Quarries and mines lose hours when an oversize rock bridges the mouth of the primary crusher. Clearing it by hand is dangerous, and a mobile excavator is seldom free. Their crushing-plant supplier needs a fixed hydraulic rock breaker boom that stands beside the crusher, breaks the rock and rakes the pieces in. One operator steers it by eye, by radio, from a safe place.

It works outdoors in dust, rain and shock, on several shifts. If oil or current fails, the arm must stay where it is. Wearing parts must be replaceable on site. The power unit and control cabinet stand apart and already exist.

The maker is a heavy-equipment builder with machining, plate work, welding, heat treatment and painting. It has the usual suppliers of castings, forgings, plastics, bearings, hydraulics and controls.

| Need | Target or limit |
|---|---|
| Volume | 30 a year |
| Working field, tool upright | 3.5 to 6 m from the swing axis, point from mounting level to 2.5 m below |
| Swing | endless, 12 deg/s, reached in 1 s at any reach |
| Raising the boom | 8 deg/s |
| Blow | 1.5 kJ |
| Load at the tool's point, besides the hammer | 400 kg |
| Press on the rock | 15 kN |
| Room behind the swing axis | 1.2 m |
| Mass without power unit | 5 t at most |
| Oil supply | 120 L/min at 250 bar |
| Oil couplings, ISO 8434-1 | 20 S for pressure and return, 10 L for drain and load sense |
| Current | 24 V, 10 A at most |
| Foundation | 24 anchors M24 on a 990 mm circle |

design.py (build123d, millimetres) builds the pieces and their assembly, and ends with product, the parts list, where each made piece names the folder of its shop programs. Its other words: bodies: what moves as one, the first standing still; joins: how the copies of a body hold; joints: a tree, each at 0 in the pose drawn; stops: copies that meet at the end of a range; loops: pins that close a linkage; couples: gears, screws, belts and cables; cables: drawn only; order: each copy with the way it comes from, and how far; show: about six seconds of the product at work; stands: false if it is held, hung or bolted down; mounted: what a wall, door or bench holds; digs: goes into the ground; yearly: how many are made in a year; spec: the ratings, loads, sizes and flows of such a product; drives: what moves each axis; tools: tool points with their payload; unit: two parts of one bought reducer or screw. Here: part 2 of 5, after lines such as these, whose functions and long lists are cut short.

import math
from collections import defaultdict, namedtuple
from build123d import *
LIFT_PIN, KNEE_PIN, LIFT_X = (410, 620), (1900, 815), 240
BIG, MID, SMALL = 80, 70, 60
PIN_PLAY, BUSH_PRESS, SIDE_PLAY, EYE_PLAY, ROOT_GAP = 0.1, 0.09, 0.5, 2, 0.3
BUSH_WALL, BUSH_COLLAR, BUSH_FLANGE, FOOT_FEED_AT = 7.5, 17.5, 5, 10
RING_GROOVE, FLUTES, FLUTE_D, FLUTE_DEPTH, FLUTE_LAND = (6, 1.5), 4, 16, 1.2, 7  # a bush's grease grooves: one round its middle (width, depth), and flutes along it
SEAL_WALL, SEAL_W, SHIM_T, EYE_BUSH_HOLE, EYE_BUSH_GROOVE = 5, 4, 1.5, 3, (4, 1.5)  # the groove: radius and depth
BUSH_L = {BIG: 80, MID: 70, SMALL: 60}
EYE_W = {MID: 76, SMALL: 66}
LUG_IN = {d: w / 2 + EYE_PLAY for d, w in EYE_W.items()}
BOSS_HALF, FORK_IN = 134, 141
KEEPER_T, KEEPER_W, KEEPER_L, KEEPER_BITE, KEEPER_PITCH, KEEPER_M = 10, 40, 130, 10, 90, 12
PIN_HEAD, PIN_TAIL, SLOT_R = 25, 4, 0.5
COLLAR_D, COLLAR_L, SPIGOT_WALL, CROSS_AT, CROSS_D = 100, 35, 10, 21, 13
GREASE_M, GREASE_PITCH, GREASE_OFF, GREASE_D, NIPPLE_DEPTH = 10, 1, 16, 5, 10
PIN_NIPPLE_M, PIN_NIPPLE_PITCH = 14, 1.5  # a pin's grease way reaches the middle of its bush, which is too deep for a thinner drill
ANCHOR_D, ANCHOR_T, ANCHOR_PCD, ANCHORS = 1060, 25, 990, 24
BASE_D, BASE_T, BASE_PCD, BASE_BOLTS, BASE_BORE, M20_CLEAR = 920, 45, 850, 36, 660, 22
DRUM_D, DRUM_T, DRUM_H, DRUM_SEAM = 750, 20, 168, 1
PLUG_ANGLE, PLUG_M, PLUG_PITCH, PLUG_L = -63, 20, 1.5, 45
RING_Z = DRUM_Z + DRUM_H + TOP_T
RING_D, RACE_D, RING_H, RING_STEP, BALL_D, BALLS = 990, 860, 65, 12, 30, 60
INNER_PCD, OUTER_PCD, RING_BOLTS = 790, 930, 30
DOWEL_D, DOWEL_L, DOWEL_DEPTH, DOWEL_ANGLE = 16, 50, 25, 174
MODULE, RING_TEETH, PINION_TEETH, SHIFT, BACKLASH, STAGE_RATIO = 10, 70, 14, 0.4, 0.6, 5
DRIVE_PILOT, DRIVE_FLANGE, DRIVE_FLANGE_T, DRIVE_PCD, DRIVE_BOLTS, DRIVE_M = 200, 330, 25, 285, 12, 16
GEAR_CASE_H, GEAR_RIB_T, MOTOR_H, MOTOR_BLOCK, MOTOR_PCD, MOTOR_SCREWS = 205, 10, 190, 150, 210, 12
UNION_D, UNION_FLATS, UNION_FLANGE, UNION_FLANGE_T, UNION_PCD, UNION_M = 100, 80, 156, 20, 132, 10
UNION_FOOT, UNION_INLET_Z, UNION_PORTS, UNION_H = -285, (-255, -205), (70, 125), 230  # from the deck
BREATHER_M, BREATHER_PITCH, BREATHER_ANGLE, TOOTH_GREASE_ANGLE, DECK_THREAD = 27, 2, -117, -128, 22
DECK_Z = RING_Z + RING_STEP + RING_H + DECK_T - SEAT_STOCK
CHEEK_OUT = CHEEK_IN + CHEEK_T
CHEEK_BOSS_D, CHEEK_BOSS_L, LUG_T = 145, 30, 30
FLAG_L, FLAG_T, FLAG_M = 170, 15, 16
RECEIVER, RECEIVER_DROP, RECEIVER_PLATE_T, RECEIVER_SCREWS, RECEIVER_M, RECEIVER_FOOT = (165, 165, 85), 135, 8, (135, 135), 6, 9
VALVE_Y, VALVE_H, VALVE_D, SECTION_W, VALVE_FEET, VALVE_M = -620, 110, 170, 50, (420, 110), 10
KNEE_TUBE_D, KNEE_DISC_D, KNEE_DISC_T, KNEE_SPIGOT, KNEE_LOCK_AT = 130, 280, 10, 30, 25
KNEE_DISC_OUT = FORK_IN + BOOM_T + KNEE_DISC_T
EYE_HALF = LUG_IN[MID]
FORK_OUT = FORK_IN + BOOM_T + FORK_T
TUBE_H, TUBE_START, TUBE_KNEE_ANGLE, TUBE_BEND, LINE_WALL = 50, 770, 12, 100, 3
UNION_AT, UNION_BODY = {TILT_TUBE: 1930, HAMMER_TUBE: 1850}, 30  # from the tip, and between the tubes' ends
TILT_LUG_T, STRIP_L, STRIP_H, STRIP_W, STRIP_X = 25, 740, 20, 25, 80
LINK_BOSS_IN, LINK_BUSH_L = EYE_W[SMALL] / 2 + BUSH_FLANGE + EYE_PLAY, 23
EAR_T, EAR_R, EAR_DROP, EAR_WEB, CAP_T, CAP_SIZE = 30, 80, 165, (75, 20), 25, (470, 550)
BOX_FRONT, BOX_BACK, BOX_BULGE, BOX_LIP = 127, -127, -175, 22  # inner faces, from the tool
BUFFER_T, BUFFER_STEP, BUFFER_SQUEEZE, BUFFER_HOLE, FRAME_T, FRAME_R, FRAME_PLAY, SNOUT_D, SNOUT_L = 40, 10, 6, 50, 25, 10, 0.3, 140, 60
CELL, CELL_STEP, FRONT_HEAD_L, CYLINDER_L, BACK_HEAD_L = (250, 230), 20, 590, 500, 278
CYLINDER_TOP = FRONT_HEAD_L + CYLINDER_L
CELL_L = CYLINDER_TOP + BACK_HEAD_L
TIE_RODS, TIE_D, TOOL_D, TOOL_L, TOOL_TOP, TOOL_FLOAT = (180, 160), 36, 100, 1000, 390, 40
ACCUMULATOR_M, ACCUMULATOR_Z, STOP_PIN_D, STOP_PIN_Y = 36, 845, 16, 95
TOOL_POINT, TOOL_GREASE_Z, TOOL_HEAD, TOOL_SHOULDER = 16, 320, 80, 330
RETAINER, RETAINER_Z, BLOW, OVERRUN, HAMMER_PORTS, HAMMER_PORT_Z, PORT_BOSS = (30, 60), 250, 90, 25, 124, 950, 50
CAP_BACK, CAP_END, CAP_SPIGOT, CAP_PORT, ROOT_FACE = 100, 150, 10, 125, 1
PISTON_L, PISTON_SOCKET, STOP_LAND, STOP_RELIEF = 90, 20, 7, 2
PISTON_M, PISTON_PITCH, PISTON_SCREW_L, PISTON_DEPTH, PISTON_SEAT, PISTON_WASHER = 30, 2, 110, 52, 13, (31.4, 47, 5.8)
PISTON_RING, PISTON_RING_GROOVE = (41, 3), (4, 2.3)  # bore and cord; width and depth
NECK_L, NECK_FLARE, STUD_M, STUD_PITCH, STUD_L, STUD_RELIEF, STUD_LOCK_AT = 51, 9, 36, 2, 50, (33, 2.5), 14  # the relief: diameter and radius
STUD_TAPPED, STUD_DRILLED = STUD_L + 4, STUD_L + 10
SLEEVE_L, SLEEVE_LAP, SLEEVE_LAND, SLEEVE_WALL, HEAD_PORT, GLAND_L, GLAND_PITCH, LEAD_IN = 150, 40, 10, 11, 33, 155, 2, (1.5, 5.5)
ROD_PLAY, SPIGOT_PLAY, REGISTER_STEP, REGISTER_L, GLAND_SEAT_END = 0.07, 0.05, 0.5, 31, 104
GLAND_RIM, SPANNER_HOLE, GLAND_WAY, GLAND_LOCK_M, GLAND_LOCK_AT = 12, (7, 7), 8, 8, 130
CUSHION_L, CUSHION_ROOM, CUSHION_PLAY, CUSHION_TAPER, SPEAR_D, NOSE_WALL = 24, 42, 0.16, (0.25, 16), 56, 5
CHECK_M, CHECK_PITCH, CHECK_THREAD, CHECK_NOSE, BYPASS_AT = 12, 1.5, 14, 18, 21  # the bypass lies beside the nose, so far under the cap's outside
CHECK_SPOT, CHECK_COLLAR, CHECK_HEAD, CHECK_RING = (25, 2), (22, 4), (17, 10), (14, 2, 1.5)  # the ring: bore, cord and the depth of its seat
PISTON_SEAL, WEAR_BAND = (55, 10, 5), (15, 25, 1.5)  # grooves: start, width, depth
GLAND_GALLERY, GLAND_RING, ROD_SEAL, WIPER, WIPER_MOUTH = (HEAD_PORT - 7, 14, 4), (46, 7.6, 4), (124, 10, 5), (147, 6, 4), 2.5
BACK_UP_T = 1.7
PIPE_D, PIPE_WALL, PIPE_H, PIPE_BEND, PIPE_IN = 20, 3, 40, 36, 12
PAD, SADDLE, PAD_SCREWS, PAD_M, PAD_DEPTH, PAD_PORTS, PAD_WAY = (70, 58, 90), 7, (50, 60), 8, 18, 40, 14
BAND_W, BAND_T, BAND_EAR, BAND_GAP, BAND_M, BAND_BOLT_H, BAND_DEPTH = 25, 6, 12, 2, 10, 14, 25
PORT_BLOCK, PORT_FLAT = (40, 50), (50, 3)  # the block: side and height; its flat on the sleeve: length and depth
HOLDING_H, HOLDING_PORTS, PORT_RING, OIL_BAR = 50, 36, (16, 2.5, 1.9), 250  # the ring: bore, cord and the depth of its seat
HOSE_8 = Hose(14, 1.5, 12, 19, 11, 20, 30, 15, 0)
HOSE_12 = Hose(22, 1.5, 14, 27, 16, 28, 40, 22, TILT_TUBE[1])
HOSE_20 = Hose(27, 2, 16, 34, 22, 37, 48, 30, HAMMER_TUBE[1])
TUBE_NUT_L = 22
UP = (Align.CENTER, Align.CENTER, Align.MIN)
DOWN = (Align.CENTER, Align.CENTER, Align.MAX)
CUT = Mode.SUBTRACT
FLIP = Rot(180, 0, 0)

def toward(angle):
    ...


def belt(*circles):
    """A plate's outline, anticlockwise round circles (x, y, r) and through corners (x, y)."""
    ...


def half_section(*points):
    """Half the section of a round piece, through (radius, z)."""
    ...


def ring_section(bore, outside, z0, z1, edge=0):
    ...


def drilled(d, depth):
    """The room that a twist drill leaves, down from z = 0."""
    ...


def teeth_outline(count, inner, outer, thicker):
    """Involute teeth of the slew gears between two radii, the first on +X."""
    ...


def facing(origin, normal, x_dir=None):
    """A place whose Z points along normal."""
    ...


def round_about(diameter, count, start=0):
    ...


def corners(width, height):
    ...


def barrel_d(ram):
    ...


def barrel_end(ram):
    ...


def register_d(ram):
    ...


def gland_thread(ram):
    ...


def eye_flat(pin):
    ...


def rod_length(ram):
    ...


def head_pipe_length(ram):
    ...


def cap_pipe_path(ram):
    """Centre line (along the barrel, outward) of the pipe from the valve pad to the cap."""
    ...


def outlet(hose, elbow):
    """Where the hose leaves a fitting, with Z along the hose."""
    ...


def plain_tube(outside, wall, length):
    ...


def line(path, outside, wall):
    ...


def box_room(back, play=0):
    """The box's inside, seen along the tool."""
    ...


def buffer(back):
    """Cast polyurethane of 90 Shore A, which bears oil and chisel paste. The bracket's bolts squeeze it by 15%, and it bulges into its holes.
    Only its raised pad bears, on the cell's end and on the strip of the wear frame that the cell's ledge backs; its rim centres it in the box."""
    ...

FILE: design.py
def make_top_buffer():
    return buffer(BOX_BULGE)


def make_bottom_buffer():
    return buffer(BOX_BACK)


def cell_spigot(play=0):
    """The section of each end of the power cell, which stands in a wear frame."""
    with BuildSketch() as section:
        RectangleRounded(*(side - 2 * (CELL_STEP - play) for side in CELL), FRAME_R + play)
    return section.sketch


def wear_frame(back):
    """Guides an end of the cell in the box."""
    with BuildPart() as frame:
        extrude(box_room(back, SIDE_PLAY), amount=FRAME_T)
        extrude(cell_spigot(FRAME_PLAY), amount=FRAME_T, mode=CUT)
    return frame.part


def make_top_wear_frame():
    return wear_frame(BOX_BULGE)


def make_bottom_wear_frame():
    return wear_frame(BOX_BACK)


# ---- Pins and bushes

def flute_places(pin):
    """Where the axis of each flute passes z = 0."""
    return round_about(pin + 2 * FLUTE_DEPTH - FLUTE_D, FLUTES)


def make_bush(pin, length):
    """Flanged, with a seat for the dust seal; z = 0 is the boss's end. Pressed in, its bore closes to the pin's nominal size.
    The pin feeds the groove round its middle, and closed flutes carry the grease along it, closer together than the pin rocks. At the foot, the boss feeds two flutes from outside."""
    a, c, seat, seal = (pin + BUSH_PRESS) / 2, pin / 2 + BUSH_COLLAR, pin / 2 + SEAL_WALL, BUSH_FLANGE - SEAL_W
    b, (width, depth) = a + BUSH_WALL, RING_GROOVE
    with BuildPart() as bush:
        revolve(half_section((a + 0.5, -length), (b - 0.5, -length), (b, 2 - length), (b, 0), (c, 0), (c, BUSH_FLANGE - 0.5), (c - 0.5, BUSH_FLANGE),
                             (seat, BUSH_FLANGE), (seat, seal), (a + 0.5, seal), (a, seal - 0.5), (a, 0.5 - length)), Axis.Z)
        revolve(ring_section(pin - 1, pin + 2 * depth, -(length + width) / 2, -(length - width) / 2), Axis.Z, mode=CUT)
        if length > LINK_BUSH_L:
            with Locations((0, 0, -length / 2)), Locations(*flute_places(pin)):
                Cylinder(FLUTE_D / 2, length - 2 * FLUTE_LAND, mode=CUT)
        if pin == BIG:
            revolve(ring_section(2 * (b - depth), 2 * c, -FOOT_FEED_AT - width / 2, -FOOT_FEED_AT + width / 2), Axis.Z, mode=CUT)
            with Locations(facing((0, 0, -FOOT_FEED_AT), (1, 0, 0))):
                Hole(GREASE_D / 2)
    return bush.part


def eye_bush_length(pin):
    return EYE_W[pin] - 2 * SEAL_W - 1


def make_eye_bush(pin):
    """Case hardened steel, as wide as the eye between its seals: 60 MPa at the cylinder's full push. The nipple feeds its outer groove, and two holes the inner one."""
    bore, half = pin + BUSH_PRESS, eye_bush_length(pin) / 2
    a, b, (groove, depth) = bore / 2, bore / 2 + BUSH_WALL, EYE_BUSH_GROOVE
    with BuildPart() as bush:
        revolve(half_section((a + 0.5, -half), (b - 1, -half), (b, 2 - half), (b, half - 2), (b - 1, half), (a + 0.5, half), (a, half - 0.5), (a, 0.5 - half)), Axis.Z)
        Torus(b + groove - depth, groove, mode=CUT)
        revolve(ring_section(pin - 1, pin + 2, -2, 2), Axis.Z, mode=CUT)
        with Locations(facing((0, 0, 0), (1, 0, 0))):
            Hole(EYE_BUSH_HOLE / 2)
    return bush.part


def make_shim(pin):
    return plain_tube(pin + 2 * BUSH_COLLAR + 10, BUSH_COLLAR + 4.5, SHIM_T)


def grease_outlet(pin):
    """Half way along each of the pivot's bushes."""
    return BOSS_HALF - BUSH_L[pin] / 2


def pin_body(d, back, front, slot=None, cross=(), locks=(), greased=False):
    """A pin from z = -back to front, with a slot for its keeper, holes for cross bolts along X and, as locks, along Y, and a grease way from each end."""
    r = (d - PIN_PLAY) / 2
    with BuildPart() as pin:
        revolve(half_section((0, -back), (r - 2, -back), (r, 4 - back), (r, front - 4), (r - 2, front), (0, front)), Axis.Z)
        if slot is not None:
            with BuildSketch(Plane.XZ), Locations((d / 2 - KEEPER_BITE, slot)):
                RectangleRounded(d, KEEPER_T + SIDE_PLAY, SLOT_R, align=Align.MIN)
            extrude(amount=d, both=True, mode=CUT)
        for heights, along in ((cross, (1, 0, 0)), (locks, (0, 1, 0))):
            for z in heights:
                with Locations(facing((0, 0, z), along)):
                    Hole(CROSS_D / 2)
        for end, side in ((front, 1), (back, -1)) if greased else ():
            with Locations((0, GREASE_OFF, side * end)):
                Hole(PIN_NIPPLE_M / 2, NIPPLE_DEPTH)
                Hole((PIN_NIPPLE_M - PIN_NIPPLE_PITCH) / 2, end - grease_outlet(d) + GREASE_D / 2 + 1)
            with Locations(facing((0, r, side * grease_outlet(d)), (0, 1, 0))):
                Hole(GREASE_D / 2, r - GREASE_OFF)
    return pin.part


LUG_OUT = {MID: LUG_IN[MID] + LUG_T, SMALL: LUG_IN[SMALL] + TILT_LUG_T}
LINK_PIN_HALF = FORK_IN + EAR_T + COLLAR_L + 2
KNEE_COLLAR_AT = LIFT_X + EYE_HALF
LINK_CROSS, KNEE_CROSS = ((z + CROSS_AT, -z - CROSS_AT) for z in (FORK_IN + EAR_T, KNEE_COLLAR_AT))
KNEE_LOCKS, KNEE_THRUST = (KNEE_DISC_OUT + KNEE_LOCK_AT, -KNEE_DISC_OUT - KNEE_LOCK_AT), -140  # the thrust: the lift cylinders' line, in the boom's plane


def make_foot_pin():
    return pin_body(BIG, CHEEK_OUT + PIN_TAIL, CHEEK_OUT + FLAG_T + 8)


def make_pin_flag():
    with BuildPart() as flag:
        extrude(belt((0, 0, 62), (-95, 65, -35), (-FLAG_L, 0, 28), (-95, -65, -35)), amount=FLAG_T)
        Hole((BIG - PIN_PLAY + ROOT_GAP) / 2)
        with Locations((-FLAG_L, 0)):
            Hole(FLAG_M / 2 + 1)
    return flag.part


def make_elbow_pin():
    return pin_body(BIG, FORK_OUT + PIN_TAIL, FORK_OUT + PIN_HEAD, slot=FORK_OUT, greased=True)


def make_knee_pin():
    """Two bolts lock it to the boom's bosses: they shear at 5600 N m, and the eyes' friction is 1900 at most. They lie square to the thrust, where the pin's bending is nil."""
    return pin_body(MID, KNEE_COLLAR_AT + COLLAR_L + 2, KNEE_COLLAR_AT + COLLAR_L + 2, cross=KNEE_CROSS, locks=KNEE_LOCKS)


def make_eye_pin(d):
    return pin_body(d, LUG_OUT[d] + PIN_TAIL, LUG_OUT[d] + PIN_HEAD, slot=LUG_OUT[d])


def make_link_pin(d):
    return pin_body(d, LINK_PIN_HALF, LINK_PIN_HALF, cross=LINK_CROSS, greased=True)


def make_keeper():
    with BuildPart() as keeper:
        with BuildSketch():
            RectangleRounded(KEEPER_W - 2 * SLOT_R, KEEPER_L, 5)
        extrude(amount=KEEPER_T)
        with GridLocations(0, KEEPER_PITCH, 1, 2):
            Hole(6.75)
    return keeper.part


# ---- Cylinders

def eye_bore(pin):
    """The room in an eye for its bush and seals, along X, with the way for its grease on +Y."""
    r, half = pin / 2 + BUSH_WALL, EYE_W[pin] / 2
    with BuildPart() as room:
        revolve(half_section((0, -half), (r + 0.5, -half), (r, 0.5 - half), (r, half - 0.5), (r + 0.5, half), (0, half)).rotate(Axis.Y, 90), Axis.X)
        with Locations(facing((0, pin, 0), (0, 1, 0))):
            Cylinder(GREASE_M / 2, NIPPLE_DEPTH, align=DOWN)
            Cylinder((GREASE_M - GREASE_PITCH) / 2, pin, align=DOWN)
    return room.part


def neck_outline(pin):
    """From the eye's flat to the stud's tip."""
    neck, stud, face = pin / 2 + 2, STUD_M / 2, eye_flat(pin) + NECK_L
    return [(pin / 2 + NECK_FLARE, eye_flat(pin)), (neck, face - 0.5), (neck - 0.5, face), (stud, face), (stud, face + STUD_L - 2), (stud - 2, face + STUD_L)]


def make_eye(pin):
    """Eye, neck and stud of a rod in one. The stud is tightened to 400 kN, over twice the rod's pull, so the neck never lifts off the rod's end."""
    flat, relief = eye_flat(pin), STUD_RELIEF[1]
    face = flat + NECK_L
    with BuildPart() as eye:
        Cylinder(pin, EYE_W[pin], rotation=(0, 90, 0))
        split(bisect_by=Plane.XY.offset(flat), keep=Keep.BOTTOM)
        revolve(half_section((0, flat), *neck_outline(pin), (0, face + STUD_L)), Axis.Z)
        with Locations((0, 0, face + relief)):
            Torus(STUD_RELIEF[0] / 2 + relief, relief, mode=CUT)
        Box(EYE_W[pin], 3 * pin, 2 * (face + STUD_L), mode=Mode.INTERSECT)
        add(eye_bore(pin), mode=CUT)
    return eye.part


def make_barrel(ram):
    """The register that centres the sleeve is ground true to the bore, so the drawn tube's outside guides nothing."""
    length = barrel_end(ram) - SLEEVE_LAND - CAP_END
    with BuildPart() as barrel:
        add(plain_tube(barrel_d(ram), ram.wall, length))
        revolve(ring_section(register_d(ram), barrel_d(ram) + 1, length - REGISTER_L, length), Axis.Z, mode=CUT)
    return barrel.part


def cap_outline(ram):
    """From the spigot's end to the back: the bevel is as deep as the barrel's wall less the root face, and the spigot backs the root of the weld."""
    r, spigot, end, bevel = barrel_d(ram) / 2, (ram.bore - SPIGOT_PLAY) / 2, CAP_END + CAP_SPIGOT, ram.wall - ROOT_FACE
    return [(spigot - 1, end), (spigot, end - 1), (spigot, CAP_END), (r - bevel, CAP_END), (r, CAP_END - bevel), (r, CAP_BACK + 5), (r - 5, CAP_BACK)]


def cap_port(ram):
    return Rot(0, 0, ram.clock) * facing((0, barrel_d(ram) / 2, CAP_PORT), (0, 1, 0))


def cap_check_port(ram):
    """The spot face that the check valve's collar seals on."""
    return Rot(0, 0, ram.clock) * facing((0, CHECK_SPOT[1] - barrel_d(ram) / 2, CAP_PORT), (0, -1, 0), (1, 0, 0))


def cap_bypass(ram):
    return Rot(0, 0, ram.clock) * Pos(0, BYPASS_AT - barrel_d(ram) / 2, CAP_END + CAP_SPIGOT)


def make_cap(ram):
    """Cap and base eye in one. The piston's spear throttles its recess at the stroke's end; coming out, the oil passes a check valve to the whole piston."""
    # A maker of large numbers forges it with a tapered neck; cut from plate, its back is flat
    r, room, end, width = barrel_d(ram) / 2, (SPEAR_D + CUSHION_PLAY) / 2, CAP_END + CAP_SPIGOT, EYE_W[ram.pin]
    with BuildPart() as cap:
        revolve(half_section(*cap_outline(ram), (0, CAP_BACK), (0, end - CUSHION_ROOM), (room, end - CUSHION_ROOM), (room, end - 1), (room + 1, end)), Axis.Z)
        Cylinder(ram.pin, width, rotation=(0, 90, 0))
        Box(width, width, CAP_BACK, align=UP)
        add(eye_bore(ram.pin), mode=CUT)
        with Locations(cap_port(ram)):
            add(drilled(PIPE_D, PIPE_IN), mode=CUT)
            Hole(PAD_WAY / 2, r)
        with Locations(cap_check_port(ram)):
            Cylinder(CHECK_SPOT[0] / 2, CHECK_SPOT[1], align=UP, mode=CUT)
            Hole(CHECK_M / 2, CHECK_THREAD)
            Hole((CHECK_M - CHECK_PITCH) / 2, r)
        with Locations(cap_bypass(ram)):
            Hole(GLAND_WAY / 2, end - CAP_PORT)
    return cap.part


def sleeve_seat(ram):
    """The land that runs on from the barrel's bore, the cone of 15 degrees that leads the piston's seal into it, and the gland's seat."""
    land, seat = ram.bore / 2, ram.bore / 2 + LEAD_IN[0]
    return [(land, SLEEVE_LAP - SLEEVE_LAND), (land, SLEEVE_LAP - LEAD_IN[1]), (seat, SLEEVE_LAP), (seat, GLAND_SEAT_END - 3), (seat + 0.8, GLAND_SEAT_END)]


def make_sleeve(ram):
    """Sits on the barrel's register, and carries the head port, the gland's thread and the screw that locks it. The piston's seal passes the port untouched.
    Land, cone and seat are finished in one holding with the barrel's bore, after sleeve and port block are welded on."""
    lap, r, thread = (register_d(ram) + SPIGOT_PLAY) / 2, barrel_d(ram) / 2 + SLEEVE_WALL, gland_thread(ram) / 2
    with BuildPart() as sleeve:
        revolve(half_section((lap + 1, 0), (r - 2, 0), (r, 2), (r, SLEEVE_L - 2), (r - 2, SLEEVE_L), (thread, SLEEVE_L), (thread, GLAND_SEAT_END), *sleeve_seat(ram)[::-1],
                             (lap, SLEEVE_LAP - SLEEVE_LAND), (lap, 1)), Axis.Z)
        revolve(ring_section(2 * thread - 1, 2 * thread + 1, GLAND_SEAT_END, GLAND_SEAT_END + 6), Axis.Z, mode=CUT)  # thread relief
        with Locations(facing((0, r, SLEEVE_LAP + HEAD_PORT), (0, 1, 0), (1, 0, 0))):
            Box(2 * r, *PORT_FLAT, align=DOWN, mode=CUT)
            Hole(PAD_WAY / 2, r)
        with Locations(facing((r, 0, GLAND_LOCK_AT), (1, 0, 0))):
            Hole(GLAND_LOCK_M / 2, r)
    return sleeve.part


def groove_section(seat, groove, inward):
    start, width, depth = groove
    return ring_section(seat - 2 * depth, seat + 2, start, start + width) if inward else ring_section(seat - 2, seat + 2 * depth, start, start + width)


def spanner_holes(ram):
    return [(side * (barrel_d(ram) / 2 + 2), 0, SLEEVE_L - SLEEVE_LAP + GLAND_RIM) for side in (1, -1)]


def gland_check_port(ram):
    return Pos(0, (ram.bore + ram.rod) / 4 + 3) * FLIP


def make_gland(ram):
    """The oil leaves through its counterbore and cross holes, until the piston's nose throttles them; it comes in past a check valve. The wiper's lip stands out of its mouth.
    Its O-ring has a back-up ring on the side of the thread."""
    bore, room, body = (ram.rod + ROD_PLAY) / 2, (ram.rod + CUSHION_PLAY) / 2 + NOSE_WALL, (ram.bore - ROD_PLAY) / 2 + LEAD_IN[0]
    thread, flange, hub, seat, mouth = gland_thread(ram) / 2, barrel_d(ram) / 2 + 8, ram.rod / 2 + 17, SLEEVE_L - SLEEVE_LAP, ram.rod / 2 + WIPER_MOUTH
    with BuildPart() as gland:
        revolve(half_section((room + 1, 0), (body - 1.5, 0), (body, 4), (body, 72), (thread - 2, 72), (thread, 74), (thread, seat), (flange, seat), (flange, seat + GLAND_RIM - 1),
                             (flange - 1, seat + GLAND_RIM), (hub, seat + GLAND_RIM), (hub, GLAND_L - 2), (hub - 2, GLAND_L), (mouth + 0.5, GLAND_L), (mouth, GLAND_L - 0.5),
                             (mouth, WIPER[0]), (bore, WIPER[0]), (bore, CUSHION_ROOM + 1), (bore + 1, CUSHION_ROOM), (room, CUSHION_ROOM), (room, 1)), Axis.Z)
        revolve(groove_section(2 * thread, (seat - 6, 6, 2), True), Axis.Z, mode=CUT)  # thread relief
        for groove in (GLAND_GALLERY, GLAND_RING):
            revolve(groove_section(2 * body, groove, True), Axis.Z, mode=CUT)
        for groove in (ROD_SEAL, WIPER):
            revolve(groove_section(ram.rod, groove, False), Axis.Z, mode=CUT)
        with Locations(*[facing((0, 0, HEAD_PORT), toward(angle)) for angle in (0, 90)]):
            Hole(GLAND_WAY / 2)
        with Locations(gland_check_port(ram)):
            Hole(CHECK_M / 2, CHECK_THREAD)
            add(drilled(CHECK_M - CHECK_PITCH, CHECK_THREAD + 2.5 * CHECK_PITCH), mode=CUT)
            add(drilled(GLAND_WAY, HEAD_PORT), mode=CUT)
        with Locations(*spanner_holes(ram)):
            Hole(SPANNER_HOLE[0] / 2, SPANNER_HOLE[1])
    return gland.part


def turned_piston(ram):
    """With a tapered cushion spear behind and a tapered nose in front, each with a stop land at its root."""
    r, socket, spear, nose = ram.bore / 2 - 0.3, (ram.rod + SPIGOT_PLAY) / 2, SPEAR_D / 2, ram.rod / 2 + NOSE_WALL
    back, front, floor, head, shank = -CUSHION_L, PISTON_L + CUSHION_L, PISTON_L - PISTON_SOCKET, (PISTON_WASHER[1] + 1) / 2, (PISTON_M + 1) / 2
    (ease, taper), low, high = CUSHION_TAPER, STOP_RELIEF, PISTON_L - STOP_RELIEF
    with BuildPart() as piston:
        revolve(half_section((head, back), (spear - 1, back), (spear - ease, back + 1.5), (spear, back + taper), (spear, 0), (spear + STOP_LAND, 0), (spear + STOP_LAND, low), (r - 1, low), (r, low + 1),
                             (r, high - 1), (r - 1, high), (nose + STOP_LAND, high), (nose + STOP_LAND, PISTON_L), (nose, PISTON_L), (nose, front - taper), (nose - ease, front - 1.5), (nose - 1, front),
                             (socket + 0.5, front), (socket, front - 0.5), (socket, floor), (shank, floor), (shank, PISTON_SEAT), (head, PISTON_SEAT)), Axis.Z)
        for groove in (PISTON_SEAL, WEAR_BAND):
            revolve(groove_section(ram.bore, groove, True), Axis.Z, mode=CUT)
    return piston.part


def make_piston(ram):
    """An O-ring in its socket's floor seals it to the rod's ground end. The screw is tightened to 400 kN, two thirds of its proof load, against 250 at most that would open the joint.
    A pair of hardened wedge washers locks it, and bears on the whole seat with 420 MPa."""
    floor, middle, (width, depth) = PISTON_L - PISTON_SOCKET, sum(PISTON_RING), PISTON_RING_GROOVE
    with BuildPart() as piston:
        add(turned_piston(ram))
        revolve(ring_section(middle - width, middle + width, floor - depth, floor), Axis.Z, mode=CUT)
    return piston.part


def stud_lock_port(ram):
    return facing((0, -ram.rod / 2, rod_length(ram) - STUD_LOCK_AT), (0, -1, 0))


def make_rod(ram):
    """Tapped for the piston's screw and the eye's stud; the screw that locks the stud stays outside the wiper."""
    with BuildPart() as rod:
        Cylinder(ram.rod / 2, rod_length(ram), align=UP)  # too long for the lathe, so a fitting cone leads the seals on
        Hole(PISTON_M / 2, PISTON_DEPTH)
        with Locations((0, 0, rod_length(ram))):
            Hole(STUD_M / 2, STUD_TAPPED)
            add(drilled(STUD_M - STUD_PITCH, STUD_DRILLED), mode=CUT)
        with Locations(stud_lock_port(ram)):
            Hole(GLAND_LOCK_M / 2, ram.rod / 2)
    return rod.part


def make_head_pipe(ram):
    return plain_tube(PIPE_D, PIPE_WALL, head_pipe_length(ram))


def make_cap_pipe(ram):
    return line(cap_pipe_path(ram), PIPE_D, PIPE_WALL)


PORT_BLOCK_INLET = facing((0, PORT_BLOCK[0] / 2, PIPE_H - SLEEVE_WALL + PORT_FLAT[1]), (0, 1, 0))


def make_port_block():
    side, height = PORT_BLOCK
    with BuildPart() as block:
        Box(side, side, height, align=UP)
        with Locations(PORT_BLOCK_INLET):
            add(drilled(PIPE_D, PIPE_IN), mode=CUT)
            add(drilled(PAD_WAY, side / 2 + 2), mode=CUT)
        with Locations(FLIP):
            add(drilled(PAD_WAY, PORT_BLOCK_INLET.position.Z), mode=CUT)
    return block.part


BAND_HOLES = [facing((side * PAD[0] / 2, 0, BAND_BOLT_H), (side, 0, 0)) for side in (-1, 1)]


def make_valve_pad(ram):
    """Its saddle sits on the barrel, with z = 0 on the crown. A band holds it, so nothing is welded to the honed length."""
    (width, height, length), r = PAD, barrel_d(ram) / 2
    with BuildPart() as pad:
        with Locations((0, 0, -SADDLE)):
            Box(width, length, height + SADDLE, align=UP)
        with Locations(facing((0, 0, -r), (0, 1, 0))):
            Hole(r)
        with Locations(*[facing((0, side * length / 2, PIPE_H), (0, side, 0)) for side in (1, -1)]):
            add(drilled(PIPE_D, PIPE_IN), mode=CUT)
            add(drilled(PAD_WAY, (length - PAD_PORTS + PAD_WAY) / 2 + 1), mode=CUT)
        with Locations(*BAND_HOLES):
            Hole(BAND_M / 2, BAND_DEPTH)
        with Locations((0, 0, height)):
            with GridLocations(0, PAD_PORTS, 1, 2):
                Hole(PAD_WAY / 2, height - PIPE_H - 2)
            with GridLocations(*PAD_SCREWS, 2, 2):
                Hole(PAD_M / 2, PAD_DEPTH)
    return pad.part


def make_band(ram):
    """A slit collar with the valve pad between its ears: one is bolted tight to the pad, and the other's bolt draws the collar shut."""
    r, slit = barrel_d(ram) / 2, PAD[0] + BAND_GAP
    with BuildPart() as band:
        with BuildSketch():
            Circle(r + BAND_T)
            with Locations((BAND_GAP / 2, 0)):
                RectangleRounded(slit + 2 * BAND_EAR, r + 2 * BAND_BOLT_H, 4, align=(Align.CENTER, Align.MIN))
                Rectangle(slit, 2 * r, align=(Align.CENTER, Align.MIN), mode=CUT)
            Circle(r, mode=CUT)
        extrude(amount=BAND_W)
        with Locations(facing((0, r + BAND_BOLT_H, BAND_W / 2), (1, 0, 0))):
            Hole(BAND_M / 2 + 0.5)
    return band.part


# ---- Bought: fasteners, seals and fittings

HEXAGON = {6: (10, 4, 5.2), 8: (13, 5.3, 6.8), 10: (16, 6.4, 8.4), 12: (18, 7.5, 10.8), 16: (24, 10, 14.8), 20: (30, 12.5, 18), 24: (36, 15, 21.5)}  # flats, head, nut


def hexagon(flats, z=0):
    return belt(*[tuple(toward(60 * k) * (flats / math.sqrt(3))) for k in range(6)]).moved(Pos(0, 0, z))


def make_bolt(m, length):
    with BuildPart() as bolt:
        extrude(hexagon(HEXAGON[m][0]), amount=HEXAGON[m][1])
        Cylinder(m / 2, length, align=DOWN)
    return bolt.part


def make_cap_screw(m, length):
    flats, head = {6: (5, 10), 8: (6, 13), 20: (17, 30), 30: (22, 45)}[m]
    with BuildPart() as screw:
        Cylinder(head / 2, m, align=UP)
        Cylinder(m / 2, length, align=DOWN)
        extrude(hexagon(flats, m), amount=-0.55 * m, mode=CUT)
    return screw.part


def make_set_screw(m, length):
    with BuildPart() as screw:
        Cylinder(m / 2, length, align=DOWN)
        extrude(hexagon(m / 2), amount=-m / 2, mode=CUT)
    return screw.part


def make_lock_nut(m, height):
    with BuildPart() as nut:
        Cylinder(0.7 * m, height, align=UP)
        extrude(hexagon(HEXAGON[m][0]), amount=HEXAGON[m][2])
        Hole(m / 2)
    return nut.part


def make_dowel():
    with BuildPart() as dowel:
        Cylinder(DOWEL_D / 2, DOWEL_L, align=UP)
        chamfer(dowel.edges().filter_by(GeomType.CIRCLE), 1.6)
    return dowel.part


def make_washer(bore, outside, thickness):
    return plain_tube(outside, (outside - bore) / 2, thickness)


def make_anchor():
    # Stud, washer and nut; the length that is cast into the concrete is left off
    with BuildPart() as anchor:
        Cylinder(12, ANCHOR_T + 40, align=UP)
        with Locations((0, 0, ANCHOR_T)):
            Cylinder(22, 4, align=UP)
        extrude(hexagon(HEXAGON[24][0], ANCHOR_T + 4), amount=HEXAGON[24][2])
    return anchor.part


def make_o_ring(bore, cord):
    with BuildPart() as ring:
        Torus((bore + cord) / 2, cord / 2)
    return ring.part


def make_grease_nipple(m=GREASE_M, flats=11):
    with BuildPart() as nipple:
        revolve(half_section((0, -5.5), (m / 2, -5.5), (m / 2, 2), (2.4, 2), (2.4, 7), (3.25, 8), (2, 11), (0, 11)), Axis.Z)
        extrude(hexagon(flats), amount=4)
        Hole(1)
    return nipple.part


def make_seal(bore, outside, width):
    with BuildPart() as seal:
        revolve(ring_section(bore, outside, 0, width), Axis.Z)
    return seal.part


def make_piston_seal(bore):
    """An energiser, and on it the sealing ring between two back-up rings."""
    _, width, depth = PISTON_SEAL
    with BuildPart() as seal:
        revolve(ring_section(bore - 2 * depth, bore - depth, 0.2 * width, 0.8 * width), Axis.Z)
        revolve(ring_section(bore - depth, bore - ROD_PLAY, 0.05 * width, 0.95 * width), Axis.Z)
        revolve(ring_section(bore - depth, bore + 1.6, 0.25 * width, 0.75 * width), Axis.Z)
    return seal.part


def make_back_up_ring(ram):
    seat = ram.bore + 2 * LEAD_IN[0]
    return make_seal(seat - 2 * GLAND_RING[2], seat, BACK_UP_T)


def make_wiper(rod):
    """Its heel sits in the groove, and its lip scrapes the rod outside the gland."""
    a, heel, top = rod / 2, 0.9 * WIPER[1], GLAND_L - WIPER[0] + 1.5
    with BuildPart() as wiper:
        revolve(half_section((a + 0.4, 0), (a + WIPER[2], 0), (a + WIPER[2], heel), (a + WIPER_MOUTH - 0.3, heel), (a + 0.6, top), (a - 0.6, top), (a + 0.4, heel)), Axis.Z)
    return wiper.part


def make_check_valve():
    """A ball check that is screwed in flush, within the oil; the oil leaves through its socket."""
    thread = CHECK_THREAD - 3
    with BuildPart() as valve:
        Cylinder(CHECK_M / 2, thread, align=DOWN)
        extrude(hexagon(6), amount=-4, mode=CUT)
        with Locations(Pos(0, 0, -thread) * FLIP):
            Hole(3, 4)  # ball and spring are left out
    return valve.part


def make_check_cartridge():
    """A ball check from its nose to its side. Its closed head is screwed down on the spot face, with an O-ring in its collar."""
    thread, (bore, cord, depth) = CHECK_THREAD - 3, CHECK_RING
    with BuildPart() as valve:
        Cylinder(CHECK_COLLAR[0] / 2, CHECK_COLLAR[1], align=UP)
        extrude(hexagon(CHECK_HEAD[0]), amount=CHECK_HEAD[1])
        revolve(ring_section(CHECK_M, bore + 2 * cord, 0, depth), Axis.Z, mode=CUT)
        Cylinder(CHECK_M / 2, thread, align=DOWN)
        Cylinder((CHECK_M - CHECK_PITCH) / 2 - 0.05, thread + CHECK_NOSE, align=DOWN)
        with Locations(Pos(0, 0, -thread - CHECK_NOSE) * FLIP):
            Hole(3, 4)  # ball, spring and outlets are left out
    return valve.part


def make_lip_seal(bore, outside, width):
    a, b = bore / 2, outside / 2
    with BuildPart() as seal:
        revolve(half_section((a, 0), (a + 1.2, 0), ((a + b) / 2, width / 2), (b - 1.2, 0), (b, 0), (b, width), (a, width)), Axis.Z)
    return seal.part


def make_fitting(hose, elbow=False, on_tube=False):
    """A crimped hose end, straight or at 90 degrees, with a threaded stud or with a cutting ring for a tube that ends at z = 0."""
    # The stud adaptor and the hose's swivel nut are drawn as one
    neck, bend, way = hose.flats * 0.7, hose.stem * 1.2, hose.stem * 0.65
    with BuildPart() as fitting:
        extrude(hexagon(hose.flats), amount=hose.flats / 2)
        Cylinder(hose.stem / 2, neck, align=UP)
        if on_tube:
            extrude(hexagon(hose.flats), amount=-TUBE_NUT_L)
            Cylinder(hose.tube / 2, TUBE_NUT_L, align=DOWN, mode=CUT)
        else:
            Cylinder(hose.thread / 2, hose.stud, align=DOWN)
        Hole(way / 2)
        if elbow:
            with BuildSketch(Plane.XY.offset(neck)):
                Circle(hose.stem / 2)
                Circle(way / 2, mode=CUT)
            revolve(axis=Axis((bend, 0, neck), (0, 1, 0)), revolution_arc=90)
        with Locations(outlet(hose, elbow)):
            Cylinder(hose.sleeve / 2, hose.sleeve_l, align=DOWN)
            Cylinder(way / 2, hose.sleeve_l, align=DOWN, mode=CUT)
    return fitting.part

def cone_section(coupling, bore):
    """The 24 degree cone of a coupling, down from its mouth at z = 0."""
    mouth = coupling.mouth / 2
    return half_section((bore / 2, 0), (mouth, 0), (mouth - coupling.cone * math.tan(math.radians(12)), -coupling.cone), (bore / 2, -coupling.cone))


def make_bulkhead_elbow(coupling):
    """Its long stud passes the wall from inside, is held there by a lock nut of its own, and ends in the cone's seat."""
    with BuildPart() as elbow:
        add(make_fitting(coupling.hose, elbow=True))
        revolve(cone_section(coupling, 0).moved(Pos(0, 0, -coupling.hose.stud) * FLIP), Axis.Z, mode=CUT)
    return elbow.part


def make_bulkhead_nut(coupling):
    with BuildPart() as nut:
        extrude(hexagon(coupling.hose.flats), amount=coupling.lock_nut)
        Hole(coupling.hose.thread / 2)
    return nut.part


def make_bulkhead_fitting(coupling):
    """The supply hose's end. Its swivel nut draws the cone into the elbow's seat, and stays clear of the lock nut."""
    # The cone's O-ring is left out
    hose, nose = coupling.hose._replace(flats=coupling.nut, tube=coupling.hose.thread), TUBE_NUT_L - coupling.engaged
    with BuildPart() as fitting:
        add(make_fitting(hose, on_tube=True))
        revolve(ring_section(hose.stem * 0.65, coupling.mouth, -nose, 0), Axis.Z)
        revolve(cone_section(coupling, hose.stem * 0.65).moved(Pos(0, 0, -nose)), Axis.Z)
    return fitting.part


def make_tube_union(hose):
    """A body with a nut and cutting ring at each end, about z = 0."""
    reach = UNION_BODY / 2
    with BuildPart() as union:
        extrude(hexagon(hose.flats), amount=reach / 3, both=True)
        Cylinder(hose.tube / 2 + 4, UNION_BODY)
        for side in (1, -1):
            extrude(hexagon(hose.flats + 8, side * (reach - 5)), amount=side * (TUBE_NUT_L + 5))
        with Locations(*ends(Pos(), reach)):
            Cylinder(hose.tube / 2, TUBE_NUT_L, align=UP, mode=CUT)
        Hole(hose.tube / 2 - LINE_WALL)
    return union.part


def make_ball_valve():
    """Shuts a hammer line; it sits on the tube's end and takes a hose end."""
    with BuildPart() as valve:
        extrude(hexagon(HOSE_20.flats), amount=-TUBE_NUT_L)
        Box(50, 50, 60, align=UP)
        with Locations(facing((0, 25, 24), (0, 1, 0))):
            Cylinder(14, 8, align=UP)
            Box(14, 14, 20, align=UP)
        Cylinder(HOSE_20.tube / 2, TUBE_NUT_L, align=DOWN, mode=CUT)
        Hole(9)
        with Locations((0, 0, 60)):
            Hole(HOSE_20.thread / 2, 20)
    return valve.part


def make_breather():
    with BuildPart() as breather:
        revolve(half_section((0, -16), (BREATHER_M / 2, -16), (BREATHER_M / 2, 2), (11, 2), (11, 32), (19, 32), (19, 47), (16, 50), (0, 50)), Axis.Z)
        extrude(hexagon(32), amount=14)
    return breather.part


def make_supply_plug():
    """The keyed panel connector that takes the cabinet's cable: plus, minus and earth."""
    with BuildPart() as plug:
        extrude(hexagon(27), amount=6)
        revolve(half_section((0, -PLUG_L), (8, -PLUG_L), (8, -DRUM_T), (PLUG_M / 2, -DRUM_T), (PLUG_M / 2, 0), (11.5, 0), (11.5, 24), (9, 24), (9, 10), (0, 10)), Axis.Z)
        with Locations((0, 0, 10)):
            with PolarLocations(4.5, 3):
                Cylinder(1, 11, align=UP)
            with Locations((-8.5, 0)):
                Box(2, 2.5, 14, align=UP)
    return plug.part


# ---- Bought: slewing ring, with z = 0 on the pedestal

RACE_Z = (RING_H + RING_STEP) / 2
RING_SCREW_SEAT, RING_SEALS = RING_H - 22, (RING_STEP + 3, RING_H - 8)


def make_inner_ring():
    pitch = MODULE * RING_TEETH / 2
    with BuildPart() as ring:
        Cylinder(RACE_D / 2 - 0.5, RING_H, align=UP)
        extrude(teeth_outline(RING_TEETH, pitch - 0.4 * MODULE, pitch + (1.25 + SHIFT) * MODULE, 0).rotate(Axis.Z, -90), amount=RING_H, mode=CUT)
        with Locations((0, 0, RACE_Z)):
            Torus(RACE_D / 2, BALL_D / 2, mode=CUT)
        with Locations((0, 0, RING_H)), PolarLocations(INNER_PCD / 2, RING_BOLTS):
            CounterBoreHole(M20_CLEAR / 2, 16.5, RING_H - RING_SCREW_SEAT)
        with PolarLocations(INNER_PCD / 2, 2, DOWEL_ANGLE):
            Hole(DOWEL_D / 2, DOWEL_DEPTH + 3)
    return ring.part


def make_outer_ring():
    with BuildPart() as ring:
        revolve(ring_section(RACE_D + 1, RING_D, RING_STEP, RING_STEP + RING_H, 1), Axis.Z)
        with Locations((0, 0, RACE_Z)):
            Torus(RACE_D / 2, BALL_D / 2, mode=CUT)
        for z in RING_SEALS:
            revolve(ring_section(RACE_D, RACE_D + 9, z, z + 5), Axis.Z, mode=CUT)
        with PolarLocations(OUTER_PCD / 2, RING_BOLTS):
            Hole(M20_CLEAR / 2)
        with Locations((0, 0, RING_STEP + RING_H)), PolarLocations(OUTER_PCD / 2, 2, DOWEL_ANGLE):
            Hole(DOWEL_D / 2, DOWEL_DEPTH)
        with Locations(*[at * facing((0, 0, RACE_Z), (1, 0, 0)) for at in round_about(RING_D, 3, 6)]):
            Hole(GREASE_M / 2, NIPPLE_DEPTH)
    return ring.part


def make_ring_balls():
    with BuildPart() as balls:
        revolve(ring_section(RACE_D - 12, RACE_D + 12, RACE_Z - 6, RACE_Z + 6), Axis.Z)  # the spacers as one band
        with Locations((0, 0, RACE_Z)), PolarLocations(RACE_D / 2, BALLS, 3):
            Sphere(BALL_D / 2 - 0.05)
    return balls.part


# ---- Bought: slew drive, with z = 0 on the deck

SHAFT_D, BEARING, BEARINGS_AT, SUN_D, ANNULUS_D = 80, (140, 33), (-30, 52), 48, 192
BRAKE_PIPE = [(-165, 150, 0), (-185, 130, 20), (-185, 65, 20), (-78, 45, 0)]


def make_gear_case():
    pilot, seat = DRIVE_PILOT / 2 - 0.05, BEARING[0] / 2
    with BuildPart() as case:
        revolve(half_section((55, -45), (pilot - 1, -45), (pilot, -44), (pilot, 0), (DRIVE_FLANGE / 2, 0), (DRIVE_FLANGE / 2, DRIVE_FLANGE_T), (108, DRIVE_FLANGE_T), (100, 35),
                             (100, 75), (115, 92), (115, GEAR_CASE_H), (ANNULUS_D / 2, GEAR_CASE_H), (ANNULUS_D / 2, 95), (seat, 90), (seat, BEARINGS_AT[1]), (62, BEARINGS_AT[1]),
                             (62, BEARINGS_AT[0] + BEARING[1]), (seat, BEARINGS_AT[0] + BEARING[1]), (seat, BEARINGS_AT[0]), (55, BEARINGS_AT[0])), Axis.Z)
        for k in range(DRIVE_BOLTS):
            with BuildSketch(Plane.XZ.rotated((0, 0, 360 * k / DRIVE_BOLTS))):
                Polygon((98, DRIVE_FLANGE_T), (124, DRIVE_FLANGE_T), (114, 94), (98, 92), align=None)  # a rib across the waist
            extrude(amount=GEAR_RIB_T / 2, both=True)
        with Locations(Rot(0, 0, -135) * facing((113, 0, GEAR_CASE_H - 40), (1, 0, 0))):
            Cylinder(13, 8, align=UP)  # oil level plug
            add(extrude(hexagon(10, 8), amount=-5, mode=Mode.PRIVATE), mode=CUT)
        with PolarLocations(DRIVE_PCD / 2, DRIVE_BOLTS, 15):
            Hole(DRIVE_M / 2 + 1)
    return case.part


def planet_stage(low, high):
    """Three planets between the two plates of their carrier."""
    planet = (ANNULUS_D - SUN_D) / 2
    with BuildPart() as stage:
        for z in (low, high - 6):
            with Locations((0, 0, z)):
                Cylinder(ANNULUS_D / 2 - 10, 6, align=UP)
        with Locations((0, 0, low + 6)), PolarLocations((SUN_D + planet) / 2, 3):
            Cylinder(planet / 2 - 0.5, high - low - 12, align=UP)
        with Locations((0, 0, high)):
            Hole(SUN_D / 2 + 0.5, high - low - 6)
    return stage.part


def make_pinion_shaft():
    pitch, bottom = MODULE * PINION_TEETH / 2, RING_Z + 3 - DECK_Z
    with BuildPart() as shaft:
        extrude(teeth_outline(PINION_TEETH, pitch - (1.25 - SHIFT) * MODULE, pitch + (1 + SHIFT) * MODULE, -BACKLASH).rotate(Axis.Z, -90).moved(Pos(0, 0, bottom)), amount=RING_H)
        revolve(half_section((0, bottom + RING_H), (SHAFT_D / 2 - 0.02, bottom + RING_H), (SHAFT_D / 2 - 0.02, 85), (48, 85), (48, 98), (0, 98)), Axis.Z)
        add(planet_stage(98, 158))
    return shaft.part


def make_first_stage():
    with BuildPart() as stage:
        with Locations((0, 0, 104)):
            Cylinder(SUN_D / 2, 57, align=UP)
        add(planet_stage(161, GEAR_CASE_H - 3))
    return stage.part


def make_roller_bearing():
    with BuildPart() as bearing:
        revolve(ring_section(SHAFT_D, BEARING[0], 0, BEARING[1], 1), Axis.Z)
        for z in (0, BEARING[1] - 3):
            revolve(ring_section(SHAFT_D + 20, BEARING[0] - 20, z, z + 3), Axis.Z, mode=CUT)
    return bearing.part


def motor_port(side):
    return facing((side * MOTOR_BLOCK / 2, 0, MOTOR_H - 24), (side, 0, 0), (0, 0, 1))


DRAIN_PORT = facing((96, 0, 100), (1, 0, 0))


def make_motor_case():
    """With its swash plate, port cover and cross-port relief valves; z = 0 is the gear case's top."""
    with BuildPart() as case:
        revolve(half_section((15.05, 0), (115, 0), (115, 16), (92, 24), (86, 60), (86, MOTOR_H - 48), (15.05, MOTOR_H - 48), (15.05, 136), (76, 136), (76, 62), (54, 62), (54, 14), (15.05, 14)), Axis.Z)
        with BuildSketch(Plane.XZ):
            Polygon((-37, 14), (37, 14), (37, 43), (-37, 16), align=None)
        extrude(amount=37, both=True)
        Hole(15.05)
        with Locations((0, 0, MOTOR_H - 48)):
            Box(MOTOR_BLOCK, MOTOR_BLOCK, 48, align=UP)
        for heads in (round_about(MOTOR_PCD, MOTOR_SCREWS, 15), [Pos(x, y, MOTOR_H - 18) for x, y in corners(MOTOR_BLOCK - 36, MOTOR_BLOCK - 36)]):
            with Locations(*heads):  # the screws of the flange and of the port cover
                Cylinder(8, 28, align=UP)
                add(extrude(hexagon(8, 28), amount=-5, mode=Mode.PRIVATE), mode=CUT)
        with Locations((0, -127, MOTOR_H - 40)):
            Box(110, 96, 70)
            with GridLocations(56, 0, 2, 1):
                Cylinder(15, 130)
        with Locations(motor_port(1), motor_port(-1)):
            Hole(HOSE_12.thread / 2, 18)
        with Locations(DRAIN_PORT):
            Cylinder(14, 14, align=DOWN)
            Hole(HOSE_8.thread / 2, 15)
        with Locations(*[facing((0, y, z), (0, -1, 0)) for y, z, _ in (BRAKE_PIPE[0], BRAKE_PIPE[-1])]):
            Cylinder(5, 20, align=UP, mode=CUT)
    return case.part


def make_brake_pipe():
    return line(BRAKE_PIPE, 10, 1.5)


def make_motor_rotor():
    with BuildPart() as rotor:
        revolve(half_section((0, -38), (SUN_D / 2, -38), (SUN_D / 2, -1), (15, -1), (15, 66), (52, 66), (52, 135.8), (15, 135.8), (15, MOTOR_H - 49), (0, MOTOR_H - 49)), Axis.Z)
        with Locations((0, 0, 44)), PolarLocations(37, 9):
            Cylinder(10, 22, align=UP)  # the pistons, with a stroke of 27, are all drawn at its top
    return rotor.part


def make_slew_brake():
    """Plates, spring piston and springs round the motor's barrel."""
    with BuildPart() as brake:
        revolve(ring_section(140, 151.8, 62, 136), Axis.Z)
        for z in range(68, 100, 6):
            revolve(ring_section(105, 140, z, z + 3), Axis.Z)
        revolve(ring_section(108, 140, 102, 120), Axis.Z)
        with Locations((0, 0, 120)), PolarLocations(62, 12):
            Cylinder(6, 16, align=UP)
    return brake.part


# ---- Bought: rotary union, valves and receiver

# The union's ports: pressure and return, then case drain and load sense
UNION_INLETS = [facing((0, UNION_FLATS / 2, z), (0, 1, 0), (side, 0, 0)) for z, side in zip(UNION_INLET_Z[::-1], (-1, 1))]
UNION_OUTLETS = [facing((4 - UNION_D / 2, 0, z), (-1, 0, 0), (0, -1, 0)) for z in UNION_PORTS]
SMALL_INLETS, SMALL_OUTLETS = ([facing((UNION_D / 2 - 2, 0, z), (1, 0, 0)) for z in heights] for heights in (UNION_INLET_Z, UNION_PORTS))
SLIP_RINGS = (170, 184, 198)


def make_union_housing():
    """Stands on the deck, and is drawn out upward under the boom's foot."""
    with BuildPart() as housing:
        revolve(half_section((30.05, -70), (UNION_D / 2, -70), (UNION_D / 2, 0), (UNION_FLANGE / 2, 0), (UNION_FLANGE / 2, UNION_FLANGE_T), (UNION_D / 2, UNION_FLANGE_T), (UNION_D / 2, 160),
                             (40, 160), (40, UNION_H), (0, UNION_H), (0, UNION_H - 8), (30.05, UNION_H - 8), (30.05, 158.1), (36.1, 158.1), (36.1, 147.9), (30.05, 147.9)), Axis.Z)
        with Locations(*[(25, 0, z + 1) for z in SLIP_RINGS]):
            Box(8, 6, 5, align=(Align.MIN, Align.CENTER, Align.MIN))  # brushes
        with PolarLocations(UNION_PCD / 2, 4, 45):
            Hole(UNION_M / 2 + 0.5)
        for where, hose in ((UNION_OUTLETS, HOSE_20), (SMALL_OUTLETS, HOSE_8)):
            with Locations(*where):
                Cylinder(0.65 * hose.flats, 10, align=UP, mode=CUT)
                Hole(hose.thread / 2, hose.stud + 4)
    return housing.part


def make_union_spindle():
    # Two of its four grooves are drawn, with the slip rings above them
    with BuildPart() as spindle:
        revolve(half_section((0, UNION_FOOT), (UNION_D / 2, UNION_FOOT), (UNION_D / 2, -70.1), (30, -70.1), (30, 148), (36, 148), (36, 158), (20, 158), (20, UNION_H - 10), (0, UNION_H - 10)), Axis.Z)
        with Locations((0, 0, -100)), GridLocations(0, UNION_FLATS + 20, 1, 2):
            Box(UNION_D, 20, -UNION_FOOT, align=DOWN, mode=CUT)
        for z in UNION_PORTS:
            revolve(ring_section(44, 62, z - 12, z + 12), Axis.Z, mode=CUT)
        for z in SLIP_RINGS:
            revolve(ring_section(40, 50, z, z + 7), Axis.Z)
        for where, hose in ((UNION_INLETS, HOSE_20), (SMALL_INLETS, HOSE_8)):
            with Locations(*where):
                Cylinder(0.65 * hose.flats, 10, align=UP, mode=CUT)
                Hole(hose.thread / 2, hose.stud + 4)
    return spindle.part


# Ports on the valve bank's top: (x, y) and hose. The tees that split the lift section's two ports between its cylinders are drawn as four ports
VALVE_PORTS = {"supply": ([(-160, -40), (-160, 40)], HOSE_20), "slew": ([(-2 * SECTION_W, -25), (-2 * SECTION_W, 55)], HOSE_12),
               "lift": ([(2 * SECTION_W, y) for y in (-63, -21, 21, 63)], HOSE_12), "dipper": ([(-SECTION_W, -55), (-SECTION_W, 0)], HOSE_12),
               "tilt": ([(0, -55), (0, 0)], HOSE_12), "hammer": ([(SECTION_W, -55), (SECTION_W, 0)], HOSE_20), "sense": ([(178, 58)], HOSE_8)}
VALVE_ELBOWS = {"supply": (135, 135), "slew": (110, 90), "sense": (90,)}


def make_valve_bank():
    with BuildPart() as bank:
        Box(390, VALVE_D - 20, VALVE_H - 10, align=UP)
        Box(VALVE_FEET[0] + 30, VALVE_FEET[1] + 30, 12, align=UP)
        with GridLocations(SECTION_W, 0, 5, 1):
            Box(SECTION_W - 2, VALVE_D, VALVE_H, align=UP)
        with GridLocations(320, 0, 2, 1):
            Box(68, VALVE_D - 10, VALVE_H, align=UP)
        with Locations(facing((0, -VALVE_D / 2, VALVE_H / 2), (0, -1, 0), (1, 0, 0))), GridLocations(SECTION_W, 50, 5, 2):
            Cylinder(19, 55, align=UP)  # coils
            Cylinder(9, 68, align=UP)
        with Locations(facing((SECTION_W, -VALVE_D / 2 - 20, VALVE_H / 2 - 25), (0, -1, 0))):
            Cylinder(20, 50, align=UP, mode=CUT)  # the hammer's section has a blank in place of its second coil
        with Locations((0, VALVE_D / 2 + 20, VALVE_H / 2)), GridLocations(SECTION_W, 0, 5, 1):
            Box(40, 40, 60)  # spring caps
        with Locations((165, -35, VALVE_H)):
            Box(56, 70, 50, align=UP)  # pilot filter
            with Locations(facing((0, 0, 28), (0, -1, 0))):
                Cylinder(20, 90, align=UP)
        with GridLocations(*VALVE_FEET, 2, 2):
            Hole(VALVE_M / 2 + 0.5)
        for ports, hose in VALVE_PORTS.values():
            with Locations(*[(x, y, VALVE_H) for x, y in ports]):
                Hole(hose.thread / 2, 20)
    return bank.part


HOLDING_INLETS = [facing((x, PAD[2] / 2, HOLDING_H - 18), (0, 1, 0), (0, 0, 1)) for x in (-HOLDING_PORTS / 2, HOLDING_PORTS / 2)]


def make_holding_valve():
    with BuildPart() as valve:
        Box(PAD[0], PAD[2], HOLDING_H, align=UP)
        with Locations(facing((0, -PAD[2] / 2, HOLDING_H / 2), (0, -1, 0), (1, 0, 0))), GridLocations(HOLDING_PORTS, 0, 2, 1):
            Cylinder(12, 28, align=UP)  # cartridges
        with GridLocations(*PAD_SCREWS, 2, 2):
            Hole(PAD_M / 2 + 0.5)
        with GridLocations(0, PAD_PORTS, 1, 2):
            Hole(PAD_WAY / 2, 20)
            Hole(PORT_RING[0] / 2 + PORT_RING[1], PORT_RING[2])
        with Locations(*[at * Pos(0, 0, 6) for at in HOLDING_INLETS]):
            Cylinder(16, 6, align=DOWN)
            Hole(HOSE_12.thread / 2, 15)
    return valve.part


def make_receiver_box():
    width, height, depth = RECEIVER
    with BuildPart() as box:
        with BuildSketch():
            RectangleRounded(width, height, 14)
        extrude(amount=depth - 25)
        with Locations((0, 0, 4)):
            Box(width - 50, height - 10, depth, align=UP, mode=CUT)
        with Locations((0, 0, depth - 25)), GridLocations(*RECEIVER_SCREWS, 2, 2):
            CounterBoreHole(3.3, 6, depth - 25 - RECEIVER_FOOT)
    return box.part


def make_receiver_lid():
    width, height, depth = RECEIVER
    with BuildPart() as lid:
        with BuildSketch(Plane.XY.offset(depth - 25)):
            RectangleRounded(width, height, 14)
        extrude(amount=25)
        chamfer(lid.edges().group_by(Axis.Z)[-1], 8)
        with Locations((0, 0, depth)):
            Box(90, 90, 4, mode=CUT)  # status window
        with GridLocations(*RECEIVER_SCREWS, 2, 2):
            Hole(6)
    return lid.part


def make_receiver_window():
    with BuildPart() as window:
        with Locations((0, 0, RECEIVER[2] - 2)):
            Box(90, 90, 2, align=UP)
    return window.part


def make_receiver_board():
    with BuildPart() as board:
        with Locations((0, 0, 4)), GridLocations(90, 130, 2, 2):
            Cylinder(4, 8, align=UP)
        with Locations((0, 0, 12)):
            Box(105, 145, 1.6, align=UP)
        with Locations((0, -30, 13.6)), GridLocations(19, 26, 5, 2):
            Box(10, 15, 4.5, align=UP)  # coil drivers
        with Locations((-25, 45, 13.6)):
            Box(36, 28, 4, align=UP)  # radio
        with Locations((25, 40, 13.6)), GridLocations(17, 0, 2, 1):
            Box(13, 29, 16, align=UP)  # stop relays
    return board.part


def make_receiver_plug():
    with BuildPart() as plug:
        with Locations(facing((0, -RECEIVER[1] / 2, 32), (0, -1, 0), (1, 0, 0))):
            Box(95, 44, 18, align=UP)
            Box(72, 38, 65, align=UP)
            with GridLocations(34, 0, 2, 1):
                Cylinder(13, 90, align=UP)
    return plug.part


def make_receiver_aerial():
    with BuildPart() as aerial:
        with Locations(facing((0, RECEIVER[1] / 2, 38), (0, 1, 0))):
            Cylinder(8, 22, align=UP)
            Cylinder(5, 75, align=UP)
    return aerial.part


# ---- Bought: the hammer's power cell, with Z up the tool from the front head's sole

TOOL_BUSH_D, TOOL_BUSHES, THRUST_RING = 126, ((-SNOUT_L, 170), (290, TOOL_SHOULDER + TOOL_FLOAT)), (TOOL_SHOULDER + TOOL_FLOAT, 400)
LANDS, DASHPOT, PILOT_Z, DRAIN_Z = (675, 885), 15, 790, 830  # the piston's lands at its lowest, and the galleries that work the spool
SPOOL_AT, SPOOL_D, SPOOL_TRAVEL, SPOOL_RETURN_Z = (0, -86, 920), 40, 35, 1020
CELL_PORTS = [facing((x, -CELL[1] / 2 - PORT_BOSS, HAMMER_PORT_Z), (0, -1, 0), (0, 0, 1)) for x in (-HAMMER_PORTS / 2, HAMMER_PORTS / 2)]
STOP_PINS = [facing((0, y, RETAINER_Z), (1, 0, 0)) for y in (-STOP_PIN_Y, STOP_PIN_Y)]
ACCUMULATOR_SEAT, TOOL_GREASE_PORT = (facing((0, -CELL[1] / 2, z), (0, -1, 0)) for z in (ACCUMULATOR_Z, TOOL_GREASE_Z))
PISTON_RINGS = ((95, 610), (95, 640), (90, 1040), (90, 1065))  # diameter and height of the oil and gas seals


def cell_block(low, high):
    with BuildPart() as block:
        with Locations((0, 0, low)):
            Box(*CELL, high - low, align=UP)
        chamfer(block.edges().filter_by(Axis.Z), 8)
    return block.part


def retainer_section(play):
    with BuildSketch(Plane.XZ) as section:
        SlotOverall(RETAINER[1] + play, RETAINER[0] + play, rotation=90)
    return section.sketch


def make_front_head():
    with BuildPart() as head:
        add(cell_block(FRAME_T, FRONT_HEAD_L))
        extrude(cell_spigot(), amount=FRAME_T)
        Cylinder(SNOUT_D / 2, SNOUT_L, align=DOWN)
        Hole(TOOL_BUSH_D / 2, THRUST_RING[1])
        Hole(TOOL_D / 2 + 2)
        with Locations((0, 0, FRONT_HEAD_L)), GridLocations(*TIE_RODS, 2, 2):
            Hole(TIE_D / 2, 150)
        for x in (-TOOL_D / 2, TOOL_D / 2):
            extrude(retainer_section(0.2).moved(Pos(x, 0, RETAINER_Z)), amount=CELL[1], both=True, mode=CUT)
        with Locations(*STOP_PINS):
            Hole(STOP_PIN_D / 2)
        with Locations(TOOL_GREASE_PORT):
            Hole(GREASE_M / 2, NIPPLE_DEPTH)
            Hole(GREASE_D / 2, CELL[1] / 2)
    return head.part


def oil_way(d, a, b):
    # A drilling from a to b; its plugged way in from outside is left out
    return Solid.make_cylinder(d / 2, math.dist(a, b), Plane(origin=a, z_dir=Vector(b) - Vector(a)))


def make_hammer_cylinder():
    """Pressure stands under the piston's lands, and the spool switches the room above them between pressure and return.
    At the top of the stroke the lower land bares the pilot gallery, and the spool goes down; at the blow the waist drains it.
    The piston can follow the tool for OVERRUN, and is caught on the oil under the lowest gallery if the tool has gone."""
    top, y, port, side = LANDS[1] + OVERRUN + BLOW, SPOOL_AT[1], HAMMER_PORTS / 2, HAMMER_PORTS / 2 - 14
    feed, upper = LANDS[0] + DASHPOT + 10, top - 14
    with BuildPart() as cylinder:
        add(cell_block(FRONT_HEAD_L, CYLINDER_TOP))
        with Locations(*CELL_PORTS):
            Cylinder(26, PORT_BOSS, align=DOWN)
            Hole(HOSE_20.thread / 2, 20)
            Hole(9, PORT_BOSS + 38)
        revolve(half_section((0, FRONT_HEAD_L), (47.55, FRONT_HEAD_L), (47.55, LANDS[0]), (55.05, LANDS[0]), (55.05, top), (45.05, top), (45.05, CYLINDER_TOP), (0, CYLINDER_TOP)), Axis.Z, mode=CUT)
        for z in (feed, PILOT_Z, DRAIN_Z, upper):
            revolve(ring_section(100, 122, z - 10, z + 10), Axis.Z, mode=CUT)
        for d, z in PISTON_RINGS:
            revolve(ring_section(d, d + 12, z, z + 10), Axis.Z, mode=CUT)
        with Locations(ACCUMULATOR_SEAT):
            Hole(ACCUMULATOR_M / 2, 22)
            Hole(6, 36)
        with Locations(SPOOL_AT):
            Cylinder(SPOOL_D / 2, CYLINDER_TOP - SPOOL_AT[2], align=UP, mode=CUT)
        for d, a, b in ((15, (-port, y, HAMMER_PORT_Z), (0, y, HAMMER_PORT_Z)), (16, (-side, y, HAMMER_PORT_Z + 4), (-side, y, feed - 9)), (14, (-side, y, feed), (-24, -43, feed)),  # pressure
                        (10, (-side, y, ACCUMULATOR_Z), (0, y, ACCUMULATOR_Z)), (14, (0, y, upper), (0, -50, upper)),  # to the accumulator, and to the upper room
                        (15, (0, y, SPOOL_RETURN_Z), (side, y, SPOOL_RETURN_Z)), (16, (side, y, SPOOL_RETURN_Z + 9), (side, y, DRAIN_Z - 9)), (14, (side, y, DRAIN_Z), (24, -43, DRAIN_Z)),
                        (15, (side, y, HAMMER_PORT_Z), (port, y, HAMMER_PORT_Z)),  # return
                        (7, (-20, -46, PILOT_Z), (-30, -68, PILOT_Z)), (8, (-30, -68, PILOT_Z - 5), (-30, -68, CYLINDER_TOP - 1)), (7, (-30, -68, CYLINDER_TOP - 6), (0, y, CYLINDER_TOP - 6))):  # pilot
            add(oil_way(d, a, b), mode=CUT)
        with GridLocations(*TIE_RODS, 2, 2):
            Hole(TIE_D / 2 + 0.5, CELL_L)
    return cylinder.part


def make_back_head():
    with BuildPart() as head:
        add(cell_block(CYLINDER_TOP, CELL_L - FRAME_T))
        extrude(cell_spigot().moved(Pos(0, 0, CELL_L - FRAME_T)), amount=FRAME_T)
        with Locations((0, 0, CELL_L)), GridLocations(*TIE_RODS, 2, 2):
            CounterBoreHole(TIE_D / 2 + 0.5, 30, 75, BACK_HEAD_L)
        with Locations((0, 0, CYLINDER_TOP)):
            Cylinder(65, BACK_HEAD_L - 60, align=UP, mode=CUT)  # nitrogen at 14 bar
        with Locations(facing((0, -CELL[1] / 2, CYLINDER_TOP + 120), (0, -1, 0))):
            Cylinder(16, 22, align=UP)  # charging valve
    return head.part
